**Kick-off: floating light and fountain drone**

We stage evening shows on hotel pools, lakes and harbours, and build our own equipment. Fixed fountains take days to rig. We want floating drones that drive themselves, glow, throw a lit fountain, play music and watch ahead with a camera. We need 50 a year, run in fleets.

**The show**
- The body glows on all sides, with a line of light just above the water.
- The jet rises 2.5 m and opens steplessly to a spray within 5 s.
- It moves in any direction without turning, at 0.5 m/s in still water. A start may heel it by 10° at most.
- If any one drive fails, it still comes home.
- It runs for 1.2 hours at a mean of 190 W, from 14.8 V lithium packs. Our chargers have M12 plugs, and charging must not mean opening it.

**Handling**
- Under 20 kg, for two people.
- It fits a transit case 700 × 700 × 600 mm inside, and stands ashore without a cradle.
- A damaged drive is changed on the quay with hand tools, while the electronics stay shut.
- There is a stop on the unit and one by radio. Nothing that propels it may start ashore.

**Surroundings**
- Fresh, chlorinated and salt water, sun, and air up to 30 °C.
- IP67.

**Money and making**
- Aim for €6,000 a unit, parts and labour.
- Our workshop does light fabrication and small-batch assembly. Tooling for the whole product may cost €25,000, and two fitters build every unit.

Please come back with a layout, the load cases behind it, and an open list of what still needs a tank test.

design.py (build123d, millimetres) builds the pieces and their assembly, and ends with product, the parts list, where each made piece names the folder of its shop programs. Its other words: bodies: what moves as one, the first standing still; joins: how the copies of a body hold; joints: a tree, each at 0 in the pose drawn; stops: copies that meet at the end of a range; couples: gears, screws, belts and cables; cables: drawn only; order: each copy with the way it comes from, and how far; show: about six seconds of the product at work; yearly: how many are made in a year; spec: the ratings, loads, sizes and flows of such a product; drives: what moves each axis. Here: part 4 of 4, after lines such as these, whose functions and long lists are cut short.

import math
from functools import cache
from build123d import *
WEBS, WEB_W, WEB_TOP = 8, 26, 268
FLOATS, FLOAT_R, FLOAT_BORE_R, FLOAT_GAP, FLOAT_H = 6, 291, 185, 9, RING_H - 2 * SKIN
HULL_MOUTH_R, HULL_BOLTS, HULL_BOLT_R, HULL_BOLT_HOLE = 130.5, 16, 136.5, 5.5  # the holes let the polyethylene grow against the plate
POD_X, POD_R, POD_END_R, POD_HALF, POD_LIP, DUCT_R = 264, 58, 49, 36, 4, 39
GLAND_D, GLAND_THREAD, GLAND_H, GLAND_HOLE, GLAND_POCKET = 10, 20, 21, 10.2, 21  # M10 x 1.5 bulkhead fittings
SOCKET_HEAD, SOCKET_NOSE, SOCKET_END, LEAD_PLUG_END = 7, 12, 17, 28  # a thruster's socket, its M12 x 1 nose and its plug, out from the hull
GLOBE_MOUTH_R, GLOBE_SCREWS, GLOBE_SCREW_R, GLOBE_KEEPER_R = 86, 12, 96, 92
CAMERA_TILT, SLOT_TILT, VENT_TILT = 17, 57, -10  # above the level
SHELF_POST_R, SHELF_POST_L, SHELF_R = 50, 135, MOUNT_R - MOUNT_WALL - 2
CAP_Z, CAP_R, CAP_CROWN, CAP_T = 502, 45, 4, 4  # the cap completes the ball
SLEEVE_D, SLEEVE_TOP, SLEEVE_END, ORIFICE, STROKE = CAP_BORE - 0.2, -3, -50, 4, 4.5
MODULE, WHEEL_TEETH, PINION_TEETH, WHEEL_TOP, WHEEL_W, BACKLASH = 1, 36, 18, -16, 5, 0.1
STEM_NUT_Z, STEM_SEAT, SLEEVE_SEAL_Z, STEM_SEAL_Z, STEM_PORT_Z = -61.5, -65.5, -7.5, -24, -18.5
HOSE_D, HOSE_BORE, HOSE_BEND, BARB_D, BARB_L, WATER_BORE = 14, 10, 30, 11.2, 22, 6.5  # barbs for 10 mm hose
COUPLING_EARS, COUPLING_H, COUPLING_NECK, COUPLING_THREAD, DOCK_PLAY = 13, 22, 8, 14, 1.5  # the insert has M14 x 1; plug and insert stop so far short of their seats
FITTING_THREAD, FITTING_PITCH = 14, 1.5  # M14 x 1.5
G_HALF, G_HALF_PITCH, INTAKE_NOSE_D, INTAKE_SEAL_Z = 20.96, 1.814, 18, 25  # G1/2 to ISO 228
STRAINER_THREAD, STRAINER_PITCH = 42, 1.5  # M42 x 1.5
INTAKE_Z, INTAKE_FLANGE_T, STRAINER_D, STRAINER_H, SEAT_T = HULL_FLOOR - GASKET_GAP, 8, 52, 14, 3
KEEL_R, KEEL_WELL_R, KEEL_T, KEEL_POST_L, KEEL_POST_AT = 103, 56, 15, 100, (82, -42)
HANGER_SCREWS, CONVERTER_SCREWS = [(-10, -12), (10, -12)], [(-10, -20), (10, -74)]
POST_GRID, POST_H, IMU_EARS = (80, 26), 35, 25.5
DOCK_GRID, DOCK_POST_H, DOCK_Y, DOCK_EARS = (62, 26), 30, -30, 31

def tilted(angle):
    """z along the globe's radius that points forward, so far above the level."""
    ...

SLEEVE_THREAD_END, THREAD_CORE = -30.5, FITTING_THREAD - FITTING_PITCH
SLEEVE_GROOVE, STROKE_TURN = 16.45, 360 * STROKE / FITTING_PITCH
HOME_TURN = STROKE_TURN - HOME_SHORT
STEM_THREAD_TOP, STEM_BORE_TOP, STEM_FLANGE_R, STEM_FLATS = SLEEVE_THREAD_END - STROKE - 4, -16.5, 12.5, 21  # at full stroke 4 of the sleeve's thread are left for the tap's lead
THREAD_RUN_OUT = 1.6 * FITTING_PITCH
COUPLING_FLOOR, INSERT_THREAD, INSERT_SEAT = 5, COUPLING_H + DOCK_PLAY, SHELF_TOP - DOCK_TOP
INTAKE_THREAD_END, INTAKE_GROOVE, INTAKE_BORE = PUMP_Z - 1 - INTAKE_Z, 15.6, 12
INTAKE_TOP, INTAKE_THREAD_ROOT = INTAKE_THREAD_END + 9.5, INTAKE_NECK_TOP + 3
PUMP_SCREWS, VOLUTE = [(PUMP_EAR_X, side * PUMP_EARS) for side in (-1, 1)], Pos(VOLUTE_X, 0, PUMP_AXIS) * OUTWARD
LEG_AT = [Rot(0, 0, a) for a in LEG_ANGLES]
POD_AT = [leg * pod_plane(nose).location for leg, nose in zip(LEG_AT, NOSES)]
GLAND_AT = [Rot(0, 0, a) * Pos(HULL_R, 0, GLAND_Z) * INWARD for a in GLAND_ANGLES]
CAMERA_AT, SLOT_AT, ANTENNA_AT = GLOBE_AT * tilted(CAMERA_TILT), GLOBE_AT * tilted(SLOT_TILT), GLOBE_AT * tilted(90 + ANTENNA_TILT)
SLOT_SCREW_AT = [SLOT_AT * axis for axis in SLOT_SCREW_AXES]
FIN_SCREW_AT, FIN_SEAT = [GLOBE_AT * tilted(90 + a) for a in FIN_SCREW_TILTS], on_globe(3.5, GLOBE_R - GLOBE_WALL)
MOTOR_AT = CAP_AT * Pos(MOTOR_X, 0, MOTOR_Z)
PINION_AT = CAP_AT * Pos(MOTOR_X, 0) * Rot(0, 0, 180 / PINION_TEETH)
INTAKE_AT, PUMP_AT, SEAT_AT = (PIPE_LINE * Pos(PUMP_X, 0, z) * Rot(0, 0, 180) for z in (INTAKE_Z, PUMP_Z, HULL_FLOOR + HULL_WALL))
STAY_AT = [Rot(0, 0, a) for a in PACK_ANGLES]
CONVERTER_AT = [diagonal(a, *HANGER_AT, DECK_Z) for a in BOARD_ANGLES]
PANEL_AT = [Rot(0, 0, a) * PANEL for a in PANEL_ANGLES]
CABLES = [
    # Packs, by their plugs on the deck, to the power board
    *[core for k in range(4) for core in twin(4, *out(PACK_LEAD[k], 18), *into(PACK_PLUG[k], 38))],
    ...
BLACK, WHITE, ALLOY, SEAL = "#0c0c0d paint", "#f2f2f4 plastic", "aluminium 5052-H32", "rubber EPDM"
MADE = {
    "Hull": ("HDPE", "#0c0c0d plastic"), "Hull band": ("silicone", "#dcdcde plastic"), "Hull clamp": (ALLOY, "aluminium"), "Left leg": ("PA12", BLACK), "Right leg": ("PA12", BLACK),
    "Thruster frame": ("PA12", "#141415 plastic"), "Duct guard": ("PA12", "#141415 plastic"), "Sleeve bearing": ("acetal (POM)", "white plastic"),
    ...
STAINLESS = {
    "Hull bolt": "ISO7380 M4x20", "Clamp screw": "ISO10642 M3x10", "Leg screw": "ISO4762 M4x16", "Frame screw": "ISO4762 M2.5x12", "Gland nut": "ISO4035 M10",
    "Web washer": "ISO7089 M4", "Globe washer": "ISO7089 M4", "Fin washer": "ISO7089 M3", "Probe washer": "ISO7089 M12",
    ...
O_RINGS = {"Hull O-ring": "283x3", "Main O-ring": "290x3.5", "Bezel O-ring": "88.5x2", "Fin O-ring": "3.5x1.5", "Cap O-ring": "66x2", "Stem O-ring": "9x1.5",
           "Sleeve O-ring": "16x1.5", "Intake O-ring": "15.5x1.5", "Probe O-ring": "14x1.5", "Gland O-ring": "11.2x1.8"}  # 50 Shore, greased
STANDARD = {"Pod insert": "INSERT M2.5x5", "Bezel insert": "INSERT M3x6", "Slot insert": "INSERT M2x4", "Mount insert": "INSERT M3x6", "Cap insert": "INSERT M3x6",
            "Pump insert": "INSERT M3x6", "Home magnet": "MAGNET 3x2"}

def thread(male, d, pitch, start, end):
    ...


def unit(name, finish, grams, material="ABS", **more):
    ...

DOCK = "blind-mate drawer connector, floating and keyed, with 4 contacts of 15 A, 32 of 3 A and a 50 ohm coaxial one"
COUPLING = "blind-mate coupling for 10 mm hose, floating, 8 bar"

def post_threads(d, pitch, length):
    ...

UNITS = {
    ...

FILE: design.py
    "Cable gland": unit("bulkhead cable gland M10 x 20 for cable of 3 to 4 mm, IP68", "stainless steel", 32, "stainless steel 316", threads=[thread(True, GLAND_D, 1.5, (0, 0, 0), (0, 0, -GLAND_THREAD))]),
    "Hull socket": unit("three-pole bulkhead socket M10 x 20, potted, with tails of 1 mm2, 20 A, IP68 mated or open", "stainless steel", 22, "stainless steel 316",
                        threads=[thread(True, GLAND_D, 1.5, (0, 0, 0), (0, 0, -GLAND_THREAD)), thread(True, SOCKET_NOSE, 1, (0, 0, SOCKET_END), (0, 0, SOCKET_HEAD))]),
    "Lead plug": unit("three-pole keyed underwater plug with M12 locking sleeve, 20 A, IP68", "black plastic", 7, "PA6",
                      threads=[thread(False, SOCKET_NOSE, 1, (0, 0, SOCKET_HEAD + 1), (0, 0, SOCKET_END))]),
    "Dock socket": unit(f"{DOCK}: socket", "black plastic", 28, "PBT-GF30"), "Dock plug": unit(f"{DOCK}: plug", "black plastic", 28, "PBT-GF30"),
    "Heat pad": unit("thermal gap pad 36 x 10 x 2, 5 W/m K, tacky on one side", "grey rubber", 2, "silicone"),
    "Leg washer": unit("wide washer ISO 7093 M4, 12 x 1", "stainless steel", 0.8, "stainless steel 316"),
    "Lead bush": unit("rubber cable bush 4.5 x 6, for a hole of 8", "black rubber", 0.3, SEAL),
    "Anode": unit("zinc anode, disc 20 x 8", "zinc", 17, "zinc"),
    "Cap washer": unit("bonded seal M3, 7.5 x 1, with an EPDM lip", "stainless steel", 0.2, "stainless steel 316"),
    "Lens window": unit("coated glass window 16.5 x 3", "#10141c plastic", 2, "glass"),
    "Camera": unit("4K USB camera module 38 x 38, 5 V 1 W, M12 lens", "black plastic", 22, "FR4"),
    "Microphone": unit("waterproof microphone capsule 3 x 1.5", "black plastic", 0.03),
    "Sound membrane": unit("self-adhesive acoustic membrane, IP67, die-cut 68 x 14", "black plastic", 0.3, "PET"),
    "Vent": unit("push-in membrane vent 4 mm, IP67", "black rubber", 0.2, SEAL),
    "Antenna": unit("2.4 GHz sleeve antenna 3.3 x 26", "black plastic", 2),
    "Speaker": unit("USB speaker module with amplifier, 5 V 3 W", "white plastic", 35),
    "Satellite receiver": unit("GNSS receiver with patch antenna, 5 V 0.3 W", "#c9b79c plastic", 22),
    "Antenna plug": unit("RP-SMA plug, 50 ohm", "brass", 3, "brass C360", threads=[thread(False, 6.35, 0.706, (0, 0, 0), (0, 0, 5))]),
    "Coupling body": unit(f"{COUPLING}: body with flange and shut-off valve", "white plastic", 14, "PP"),
    "Coupling insert": unit(f"{COUPLING}: bulkhead insert with EPDM O-ring", "white plastic", 6, "PP", threads=[thread(True, COUPLING_THREAD, 1, (0, 0, INSERT_THREAD), (0, 0, INSERT_SEAT))]),
    "Coupling nut": unit("panel nut M14 x 1, 17 across flats", "stainless steel", 2, "stainless steel 304", threads=[thread(False, COUPLING_THREAD, 1, (0, 0, 0), (0, 0, 3))]),
    "Upper hose": unit("spiral-reinforced silicone hose 10 x 14, 3 bar", "#d9dde0 plastic", 15, "silicone", tube=HOSE_D),
    "Lower hose": unit("spiral-reinforced silicone hose 10 x 14, 3 bar", "#d9dde0 plastic", 16, "silicone", tube=HOSE_D),
    "Hose clamp": unit("ear clamp 14 mm", "stainless steel", 2, "stainless steel 316"),
    "Strainer": unit("suction strainer M42 x 1.5, basket 52 x 14, with 0.3 mm mesh of 316 stainless steel, 36% open", "black plastic", 12, "PP",
                     threads=[thread(False, STRAINER_THREAD, STRAINER_PITCH, (0, 0, -0.5), (0, 0, -INTAKE_FLANGE_T))]),
    "Intake nut": unit("back nut G1/2", "black plastic", 3, "PA6", threads=[thread(False, G_HALF, G_HALF_PITCH, (0, 0, 0), (0, 0, 6))]),
    "Water probe": unit("water sensor M12, 5 V 0.1 W: temperature, turbidity, oxygen, and two conductivity electrodes with a wet/dry output", "stainless steel", 28, "stainless steel 316", threads=[thread(True, 12, 1, (0, 0, 0), (0, 0, 24))]),
    "Battery": unit("lithium polymer pack 14.8 V 5 Ah with 20 A protection board, balancer and thermistor", "#2743c4 plastic", 490, "PVC"),
    "Battery strap": unit("two-part hook-and-loop strap 16 mm with eyelets", "black fabric", 4, "fabric"),
    "Battery socket": unit("XT60 socket, 30 A", "yellow plastic", 4, "PA6"), "Battery plug": unit("XT60 plug, 30 A", "yellow plastic", 4, "PA6"),
    "Thruster socket": unit("MR30 three-pole socket, 15 A", "yellow plastic", 2, "PA6"), "Thruster plug": unit("MR30 three-pole plug, 15 A", "yellow plastic", 2, "PA6"),
    "Leak sensor": unit("leak sensor with two electrodes, 5 V 0.01 W", "black plastic", 2, "FR4"),
    "Keel post": unit("hexagon spacer M5 x 100, male and female", "stainless steel", 43, "stainless steel 304", threads=post_threads(5, 0.8, KEEL_POST_L)),
    "Converter": unit("potted DC converter 14.8 V to 5 V 10 A with current limit and enable input", "#c8702a paint", 240, "aluminium 6063-T6", threads=[thread(False, 3, 0.5, (x, 0, z), (x, 7, z)) for x, z in CONVERTER_SCREWS]),
    "Speed controller": unit("reversible brushless speed controller 14.8 V 20 A", "#2c5fb0 plastic", 16, "PVC"),
    "Computer": unit("single-board computer 8 GB with wireless LAN, RP-SMA socket and heat sink, 5 V 6 W", "#1f6b45 plastic", 70, "FR4",
                     threads=[thread(True, 6.35, 0.706, (18, 59, 8), (18, 52, 8))]),
    "Bridge post": unit("hexagon spacer M3 x 35, male and female", "stainless steel", 7, "stainless steel 304", threads=post_threads(3, 0.5, POST_H)),
    "Dock post": unit("hexagon spacer M3 x 30, male and female", "stainless steel", 6, "stainless steel 304", threads=post_threads(3, 0.5, DOCK_POST_H)),
    "Shelf post": unit("hexagon spacer M4 x 135, male and female", "aluminium", 15, "aluminium 6061-T6", threads=post_threads(4, 0.7, SHELF_POST_L)),
    "Motion sensor": unit("nine-axis motion sensor, 5 V 0.2 W", "black plastic", 20),
}
PIECES = {name: {"folder": name.lower().replace(" ", "_").replace("-", "_"), "material": material, "finish": finish} for name, (material, finish) in MADE.items()}
PIECES |= {name: {"bought": size, "material": "stainless steel 316", "finish": "stainless steel"} for name, size in STAINLESS.items()}
PIECES |= {name: {"bought": f"ORING {size}", "material": SEAL} for name, size in O_RINGS.items()}
PIECES |= {name: {"bought": size} for name, size in STANDARD.items()} | UNITS
PIECES["Slot screw"]["finish"] = "blackened steel"
PIECES["Nozzle stem"]["threads"] = [thread(True, FITTING_THREAD, FITTING_PITCH, (0, 0, STEM_THREAD_TOP), (0, 0, STEM_SEAT + THREAD_RUN_OUT))]
PIECES["Intake"]["threads"] = [thread(True, G_HALF, G_HALF_PITCH, (0, 0, INTAKE_THREAD_END), (0, 0, INTAKE_THREAD_ROOT)), thread(True, STRAINER_THREAD, STRAINER_PITCH, (0, 0, 0), (0, 0, -INTAKE_FLANGE_T))]
PIECES["Nozzle sleeve"]["threads"] = [thread(False, FITTING_THREAD, FITTING_PITCH, (0, 0, SLEEVE_END), (0, 0, SLEEVE_THREAD_END))]


def named(piece, count, start=1):
    return [f"{piece}-{k}" for k in range(start, start + count)]

def share(piece, each, k):
    """Leg k's copies of a piece that each leg has so many of."""
    return named(piece, each, each * (k - 1) + 1)


def joined(pieces, to, how):
    return [[piece, to, how] for piece in pieces]


def along(frame, x=0, y=0, z=0):
    """A move given in that frame's axes."""
    return [round(v, 3) for v in (frame * Pos(x, y, z)).position - frame.position]


def put(pieces, *moves):
    """A step of assembly; the moves lead from the place outward."""
    pieces = [pieces] if isinstance(pieces, str) else pieces
    if len(moves) != 1:
        return {"put": pieces, **({"path": list(moves)} if moves else {})}
    return {"put": pieces, "from": list(Vector(moves[0]).normalized()), "travel": round(Vector(moves[0]).length)}


def laid(pieces, how):
    return put(pieces) | {"in_place": how}


def group(name, *steps):
    return {"group": name, "steps": list(steps)}


def up(mm):
    return [0, 0, mm]


FOUR = range(1, 5)
LEGS, PROPELLERS = named("Left leg", 2) + named("Right leg", 2), named("Right-hand propeller", 2) + named("Left-hand propeller", 2)


def leg_steps(k):
    """A thruster is built on the bench; its plug is passed up the leg, and it is slid into its pod. With the leg held 60 off, the plug is screwed onto the hull's socket;
    the slack goes back into the leg, which is bolted up to the plate. A thruster is changed the same way, and the hull stays shut."""
    axial = lambda mm: along(POD_AT[k - 1], z=mm)
    return [
        group(f"nose {k}", put(f"Nose cone-{k}"), put(f"Shaft collar-{k}", axial(-15))),
        group(f"thruster {k}", put(f"Thruster frame-{k}"), put(f"Sleeve bearing-{k}", axial(20)), put(f"Sleeve bearing-{k + 4}", axial(-35)),
              put(f"Thruster stator-{k}", axial(-60)), put(f"Thruster rotor-{k}", axial(-80)), put(f"@nose {k}", axial(20)), put(f"Nose screw-{k}", along(POD_AT[k - 1], y=-55)),
              put(PROPELLERS[k - 1], axial(-50)), put(share("Propeller screw", 2, k), axial(-40))),
        group(f"leg {k}", put(LEGS[k - 1]), put(share("Pod insert", 3, k), axial(-20)), put(f"@thruster {k}", axial(-105)), put(f"Duct guard-{k}", axial(-30)), put(share("Frame screw", 3, k), axial(-20))),
        put(f"Lead plug-{k}", along(LEG_AT[k - 1], x=20)), put(f"@leg {k}", up(-6), along(LEG_AT[k - 1], x=60)), put(share("Leg washer", 4, k), up(-15)), put(share("Leg screw", 4, k), up(-30)),
    ]


def gland_steps(k, fitting):
    """A socket or the gland is turned from outside by its hexagon, while a spanner holds the nut. The gland stays in the open, and is tightened once the rim's lead is through."""
    inward = lambda mm: along(GLAND_AT[k - 1], z=mm)
    return [group(f"gland {k}", put(fitting), put(f"Gland O-ring-{k}", inward(30))), put(f"@gland {k}", inward(-30)), put(f"Gland nut-{k}", inward(45), up(70))]


def camera(mm):
    return along(CAMERA_AT, z=mm)


# The band and the O-rings that are "wound" or "opened" are whole rings, stretched over their pieces
# An ear clamp that is "opened" waits loose on its hose, and is crimped once the barb is in
# Nothing ties the globe to the hull: the ring's bore centres it as it is set down, the dock joins its leads and its hose, and the collar's pins clock it
ORDER = [
    put("Hull-1"), laid("Hull band-1", "wound"),
    group("intake", put("Intake-1"), put("Intake gasket-1", up(40)), laid("Intake O-ring-1", "opened")), put("@intake", up(-45)),
    group("pump seat", put("Pump seat-1"), put(named("Pump insert", 2) + ["Leak sensor-1"], up(30))), put("@pump seat", up(230)), put("Intake nut-1", up(230)), put("Strainer-1", up(-15)),
    group("probe", put("Water probe-1"), put("Probe O-ring-1", up(35))), put("@probe", up(-40)), put("Probe washer-1", up(230)), put("Probe nut-1", up(230)),
    group("pump", put(["Pump-1", "Pump rotor-1"]), put("Lower hose-1", up(30)), put("Coupling body-1", up(35)), laid(named("Hose clamp", 4), "opened")),
    put("@pump", up(220)), put(named("Pump screw", 2), up(220)),
    *[step for k, fitting in enumerate(named("Hull socket", 4) + ["Cable gland-1"], 1) for step in gland_steps(k, fitting)],
    *[step for k in FOUR for step in (put(f"Hull clamp-{k}", along(Rot(0, 0, 90 * k - 45), x=-50), up(30)), put(share("Clamp screw", 2, k), up(20)))],
    group("ring", put("Ring plate-1"), put(named("Clinch nut", WEBS) + ["Lead bush-1"], up(-10)), put(named("Float segment", FLOATS), up(20)), put("Ring bottom-1", up(-30)),
          put("Rim socket-1", up(30)), put("Ring top-1", up(45)), laid("Rim LED tape-1", "wound"), put("Anode-1", up(-15)), put("Anode screw-1", up(-25))),
    put("Hull O-ring-1", up(20)), put("@ring", up(30)), put(named("Hull bolt", HULL_BOLTS), up(55)),
    *[step for k in FOUR for step in leg_steps(k)],
    group("computer", put("Computer hanger-1"), put(named("Computer standoff", 4), [0, 35, 0]), put("Computer-1", [0, -20, 0]), put(named("Computer screw", 4), [0, -30, 0])),
    group("keel", put("Keel-1"), put(named("Keel post", 4), up(20))),
    group("deck", put("Deck-1"), put(named("Board standoff", 12), up(-20)), put(named("Speed controller", 4) + named("Converter hanger", 2), up(-20)), put(named("Hanger screw", 4), up(-100)),
          *[step for k, at in enumerate(CONVERTER_AT, 1) for step in (put(f"Converter-{k}", up(-100)), put(share("Converter screw", 2, k), along(at, y=-12), up(-100)))],
          put("@computer", up(90)), put(named("Hanger screw", 2, 5), up(30)), put(named("Battery pocket", 4), up(110)), put(named("Pocket screw", 8), up(30)),
          put(named("Battery socket", 4) + named("Thruster socket", 4), up(35)), *[put(f"Deck hanger-{k}", up(-3), along(at, x=30)) for k, at in enumerate(STAY_AT, 1)],
          put(named("Deck screw", 8), up(-110)), put("@keel", up(-110)), put(named("Keel screw", 4), up(30)), put(["Navigation board-1", "Show board-1", "Power board-1"], up(35)),
          put(named("Board screw", 12) + named("Bridge post", 4), up(45))),
    put("@deck", up(240)), put(named("Deck screw", 8, 9), up(40)), put(named("Thruster plug", 4) + ["Antenna plug-1"], up(100)),
    group("bridge", put("Bridge-1"), put("Motion sensor-1", up(35)), put(named("Sensor screw", 2), up(35)), put(named("Dock post", 4), up(20))),
    put("@bridge", up(90)), put(named("Bridge screw", 4), up(90)),
    group("dock", put("Dock-1"), put("Dock socket-1", up(20)), put(named("Connector screw", 2, 3), up(35))),
    put("@dock", [0, -18, 0], up(50)), put(named("Dock screw", 4) + named("Coupling screw", 2), up(50)),
    put(named("Battery", 4), up(230)), put(named("Battery strap", 4), up(110)), put(named("Strap washer", 8), up(110)), put(named("Strap screw", 8), up(120)),
    put(named("Battery plug", 4), up(110)),
    group("bezel", put("Bezel-1"), put(["Bezel O-ring-1", "Microphone-1"], camera(-20))),
    group("lens", put("Lens surround-1"), put("Lens ring-1", camera(15)), put("Lens window-1", camera(15))),
    group("camera", put("Camera carrier-1"), put(named("Bezel insert", 4), camera(15)), put("Camera-1", camera(-35)), put(named("Camera screw", 4), camera(-20))),
    group("speaker", put("Speaker baffle-1"), *[put(f"Slot insert-{k}", along(at, z=15)) for k, at in enumerate(SLOT_SCREW_AT, 1)], put("Speaker-1", along(SLOT_AT, z=-10)),
          put(named("Speaker screw", 2), along(SLOT_AT, z=-30)), put("Sound membrane-1", along(SLOT_AT, z=15)), put("Slot gasket-1", along(SLOT_AT, z=15))),
    group("fin", put("Fin-1"), put("Antenna-1", along(ANTENNA_AT, z=-45)), put(named("Fin O-ring", 3), along(ANTENNA_AT, z=-20))),
    group("collar", put("Collar-1"), put(named("Mount insert", 4), up(-20)), put("Globe gasket-1", up(30)),
          *[put(piece, along(at, z=30)) for piece, at in zip(("Stop switch-1", "Power switch-1", "Charge socket-1"), PANEL_AT)],
          *[put(f"Panel nut-{k}", along(at, z=-40)) for k, at in enumerate(PANEL_AT, 1)]),
    group("stem", put("Nozzle stem-1"), laid("Stem O-ring-1", "opened")),
    group("sleeve", put("Nozzle sleeve-1"), put("Home magnet-1", up(-35)), laid("Sleeve O-ring-1", "opened")),
    group("motor", put("Motor plate-1"), put(["Nozzle motor-1", "Nozzle motor shaft-1"], up(-20)), put(named("Motor screw", 2), up(20)), put("Nozzle pinion-1", up(20)),
          put("Pinion screw-1", along(PINION_AT, x=20))),
    group("nozzle", put("Nozzle bracket-1"), put(named("Cap insert", 6), up(15)), put("@stem", up(-70)), put("Fitting nut-1", up(70)), put("Home switch-1", up(35)), put("@sleeve", up(60)),
          put("@motor", up(-65)), put(named("Plate screw", 2), up(-45)), put("Upper hose-1", up(-35)), put("Coupling insert-1", up(-35)), laid(named("Hose clamp", 2, 5), "opened"),
          put("Heat spreader-1", up(20)), put("Nozzle LED ring-1", up(20))),
    group("drum", put("Mount base-1"), put("Light mount-1", up(20)), put("Mount lid-1", up(20))),
    group("core", put("@drum"), put(named("Shelf post", 4), up(-180)), laid("Globe LED tape-1", "wound"), put("Satellite receiver-1", up(35)), put(named("Heat pad", 4), up(-15))),
    group("shelf", put("Shelf-1"), put("Dock plug-1", up(-20)), put(named("Connector screw", 2), up(-35))),
    group("cap", put("Fountain cap-1"), put("Cap O-ring-1", up(-25))),
    group("globe", put("Globe-1"), put("@bezel", camera(25)), put("@camera", camera(-130), up(-170)), put(named("Bezel screw", 4), camera(30)), put("@lens", camera(15)),
          put("Sound slot-1", along(SLOT_AT, z=20)), put("@speaker", along(SLOT_AT, z=-110), up(-160)), *[put(f"Slot screw-{k}", along(at, z=20)) for k, at in enumerate(SLOT_SCREW_AT, 1)],
          put("Vent-1", along(tilted(VENT_TILT), z=15)), put("@fin", along(ANTENNA_AT, z=20)),
          *[put(f"{piece}-{k}", along(at, z=-140), up(-130)) for k, at in enumerate(FIN_SCREW_AT, 1) for piece in ("Fin washer", "Fin screw")],
          *[step for k in FOUR for step in (put(f"Globe clamp-{k}", up(10), along(Rot(0, 0, 90 * k - 45), x=-76), up(-35)), put(share("Clamp screw", 2, k + 4), up(-20)))],
          put("@nozzle", up(-260)), put(named("Bracket screw", 2), up(25)), put("@cap", up(45)), put(named("Cap washer", 4), up(30)), put(named("Cap screw", 4), up(40)),
          put("@collar", up(-70)), put(named("Globe washer", GLOBE_SCREWS), up(-30)), put(named("Globe screw", GLOBE_SCREWS), up(-30)),
          put("@core", up(-220)), put(named("Mount screw", 4), up(-25)), put("@shelf", up(-50)), put(named("Shelf screw", 4) + ["Coupling nut-1"], up(-50))),
    put("Main O-ring-1", up(50)), put("@globe", up(50)), put(named("Web washer", WEBS), up(30)), put(named("Web bolt", WEBS), up(60)),
]

# "press": the inserts are set hot, the hoses go over barbs, and the plugs and the coupling grip by their contacts or seal
# "tie": the band is a closed ring that its groove keeps, and the straps hold by hook and loop
# "glue": polyurethane adhesive on floats, ring covers and rim socket, silicone under the lens surround, adhesive pads under speed controllers, sensors, tapes and membrane,
# thermal tape under the nozzle's lights, their own tack under the heat pads, elsewhere epoxy
# "weld": TIG fillets outside the drum, in a jig that clocks lid and base
JOINS = [
    ["Hull band-1", "Hull-1", "tie"], *joined(named("Pump insert", 2), "Pump seat-1", "press"), ["Leak sensor-1", "Pump seat-1", "glue"],
    *[join for k in FOUR for join in (
        *joined(share("Pod insert", 3, k), LEGS[k - 1], "press"), *joined([f"Sleeve bearing-{k}", f"Sleeve bearing-{k + 4}"], f"Thruster frame-{k}", "press"),
        [f"Thruster stator-{k}", f"Thruster frame-{k}", "glue"], [f"Shaft collar-{k}", f"Nose cone-{k}", "glue"], [f"Speed controller-{k}", "Deck-1", "glue"],
        [f"Thruster socket-{k}", f"Battery pocket-{(k + 1) % 4 + 1}", "glue"], [f"Thruster plug-{k}", f"Thruster socket-{k}", "press"],
        [f"Battery strap-{k}", f"Battery-{k}", "tie"], [f"Battery socket-{k}", f"Battery pocket-{k}", "glue"], [f"Battery plug-{k}", f"Battery socket-{k}", "press"])],
    *joined(named("Clinch nut", WEBS) + ["Lead bush-1"], "Ring plate-1", "press"), ["Ring bottom-1", "Ring plate-1", "glue"], ["Rim socket-1", "Float segment-1", "glue"],
    *[join for to in ("Ring plate-1", "Ring top-1", "Ring bottom-1", "Rim LED tape-1") for join in joined(named("Float segment", FLOATS), to, "glue")],
    ["Rim LED tape-1", "Rim socket-1", "press"], *joined(named("Board standoff", 12), "Deck-1", "press"), *joined(named("Computer standoff", 4), "Computer hanger-1", "press"),
    *joined(named("Bezel insert", 4), "Camera carrier-1", "press"), *joined(["Lens surround-1", "Microphone-1"], "Bezel-1", "glue"),
    *joined(["Lens ring-1", "Lens window-1"], "Lens surround-1", "glue"), ["Vent-1", "Globe-1", "press"], ["Antenna-1", "Fin-1", "glue"],
    ["Sound membrane-1", "Speaker baffle-1", "glue"], *joined(named("Slot insert", 2), "Speaker baffle-1", "press"),
    *joined(named("Mount insert", 4), "Collar-1", "press"), ["Globe LED tape-1", "Light mount-1", "glue"], ["Satellite receiver-1", "Mount lid-1", "glue"],
    *joined(["Mount base-1", "Mount lid-1"], "Light mount-1", "weld"), *joined(named("Heat pad", 4), "Mount base-1", "glue"), ["Dock plug-1", "Dock socket-1", "press"],
    ["Nozzle LED ring-1", "Heat spreader-1", "glue"], *joined(named("Cap insert", 6), "Nozzle bracket-1", "press"),
    ["Home magnet-1", "Nozzle sleeve-1", "press"], ["Home switch-1", "Nozzle bracket-1", "glue"], ["Coupling insert-1", "Coupling body-1", "press"],
    *joined(["Pump-1", "Coupling body-1"], "Lower hose-1", "press"), *joined(["Coupling insert-1", "Nozzle stem-1"], "Upper hose-1", "press"),
    *joined(named("Hose clamp", 4), "Lower hose-1", "crimp"), *joined(named("Hose clamp", 2, 5), "Upper hose-1", "crimp"),
]


def thrust(*turns):
    return {f"thruster {k}": 360 * turn for k, turn in zip(FOUR, turns)}


product = {
    "name": "Water-surface show drone",
    "yearly": 50,  # a few show fleets
    "pieces": PIECES,
    "bodies": {
        "hull": [],
        **{f"propeller {k}": [f"Thruster rotor-{k}", f"Nose cone-{k}", f"Shaft collar-{k}", f"Nose screw-{k}", PROPELLERS[k - 1], *share("Propeller screw", 2, k)] for k in FOUR},
        "impeller": ["Pump rotor-1"],
        "sleeve": ["Nozzle sleeve-1", "Sleeve O-ring-1", "Home magnet-1"],
        "pinion": ["Nozzle motor shaft-1", "Nozzle pinion-1", "Pinion screw-1"],
    },
    "joins": JOINS,
    "joints": [
        *[{"name": f"thruster {k}", "type": "hinge", "on": "hull", "moves": f"propeller {k}", "at": list(at.position), "axis": list(Plane(at).z_dir)} for k, at in zip(FOUR, POD_AT)],
        {"name": "pump", "type": "hinge", "on": "hull", "moves": "impeller", "at": list((PUMP_AT * VOLUTE * Pos(0, 0, 25)).position), "axis": list(Plane(PUMP_AT * VOLUTE).z_dir)},
        {"name": "nozzle", "type": "screw", "on": "hull", "moves": "sleeve", "at": [0, 0, CAP_Z + WHEEL_TOP], "axis": [0, 0, 1], "pitch": FITTING_PITCH, "range": [-STROKE_TURN, 0]},
        {"name": "nozzle motor", "type": "hinge", "on": "hull", "moves": "pinion", "at": list(MOTOR_AT.position), "axis": [0, 0, 1]},
    ],
    "stops": [{"joint": "nozzle", "at": 0, "between": ["Nozzle sleeve-1", "Fountain cap-1"]}, {"joint": "nozzle", "at": -STROKE_TURN, "between": ["Nozzle sleeve-1", "Fitting nut-1"]}],
    "couples": [{"follows": "nozzle motor", "drive": "nozzle", "ratio": -WHEEL_TEETH / PINION_TEETH, "between": ["Nozzle pinion-1", "Nozzle sleeve-1"]}],
    "drives": [
        # 300 KV gives 0.032 N m an ampere; at 3,300 rpm a propeller pushes with about 20 N
        *[{"joint": f"thruster {k}", "by": [f"Thruster stator-{k}", f"Thruster rotor-{k}"], "rated": 0.2, "peak": 0.25, "speed": 19800} for k in FOUR],
        # A jet of 3 m takes 8 m/s and 6 l/min at the orifice; with lift and losses that is 5.7 m of head, and the pump gives 6
        {"joint": "pump", "by": ["Pump-1", "Pump rotor-1"], "rated": 0.03, "peak": 0.05, "speed": 39000},
        # On 5 V: three turns of the sleeve in under four seconds, against 0.08 N m from its two O-rings; it homes on the Hall switch, and counts its way short of both stops
        {"joint": "nozzle", "by": ["Nozzle motor-1", "Nozzle motor shaft-1"], "rated": 0.11, "peak": 0.44, "speed": 300},
    ],
    # It swims at 17 kg with its wiring, the ring 4 to 6 mm in the water; ashore it stands on its pods. The keel brings its centre of mass down to z = 180:
    # it rights itself with 2.2 N m at 4 degrees, 3.7 at 10 and 4.3 at 20, and with more beyond. All four thrusters at 20 N heel it by 10 degrees in a steady run;
    # on a start their 7 N m would tip it further, so the controller ramps their sum up to 25 N at most
    "cables": CABLES,
    "order": ORDER,
    "show": [
        {"light": True, "seconds": 0.5},
        {"move": {**thrust(3, 3, -3, -3), "pump": 1440}, "seconds": 1.5, "steady": True},
        {"move": {**thrust(7, 7, 1, 1), "pump": 3600, "nozzle": -HOME_TURN / 2}, "seconds": 2, "steady": True},
        {"move": {**thrust(11, 3, -3, 5), "pump": 5760, "nozzle": -HOME_TURN}, "seconds": 2, "steady": True},
    ],
    "spec": {
        "grams": 15200, "size": [600, 600, None], "volts": 14.8,
        "watts": 190, "run_hours": 1.2, "ip": 67,  # the mean of a show, out of 296 Wh
        "mates": [["Intake-1", "G1/2"]],  # for its back nut
        "flows": [{"of": "water", "bar": 0.8, "in": list((INTAKE_AT * Pos(0, 0, 8)).position), "out": [0, 0, CAP_Z + SLEEVE_TOP - 1], "open": {"nozzle": 0}, "bore": 3}],
        "loads": [{"on": leg, "newtons": 25, "way": along(at, z=1), "at": list((at * Pos(0, POD_R - 6, 0)).position)} for leg, at in zip(LEGS, POD_AT)],
    },
}
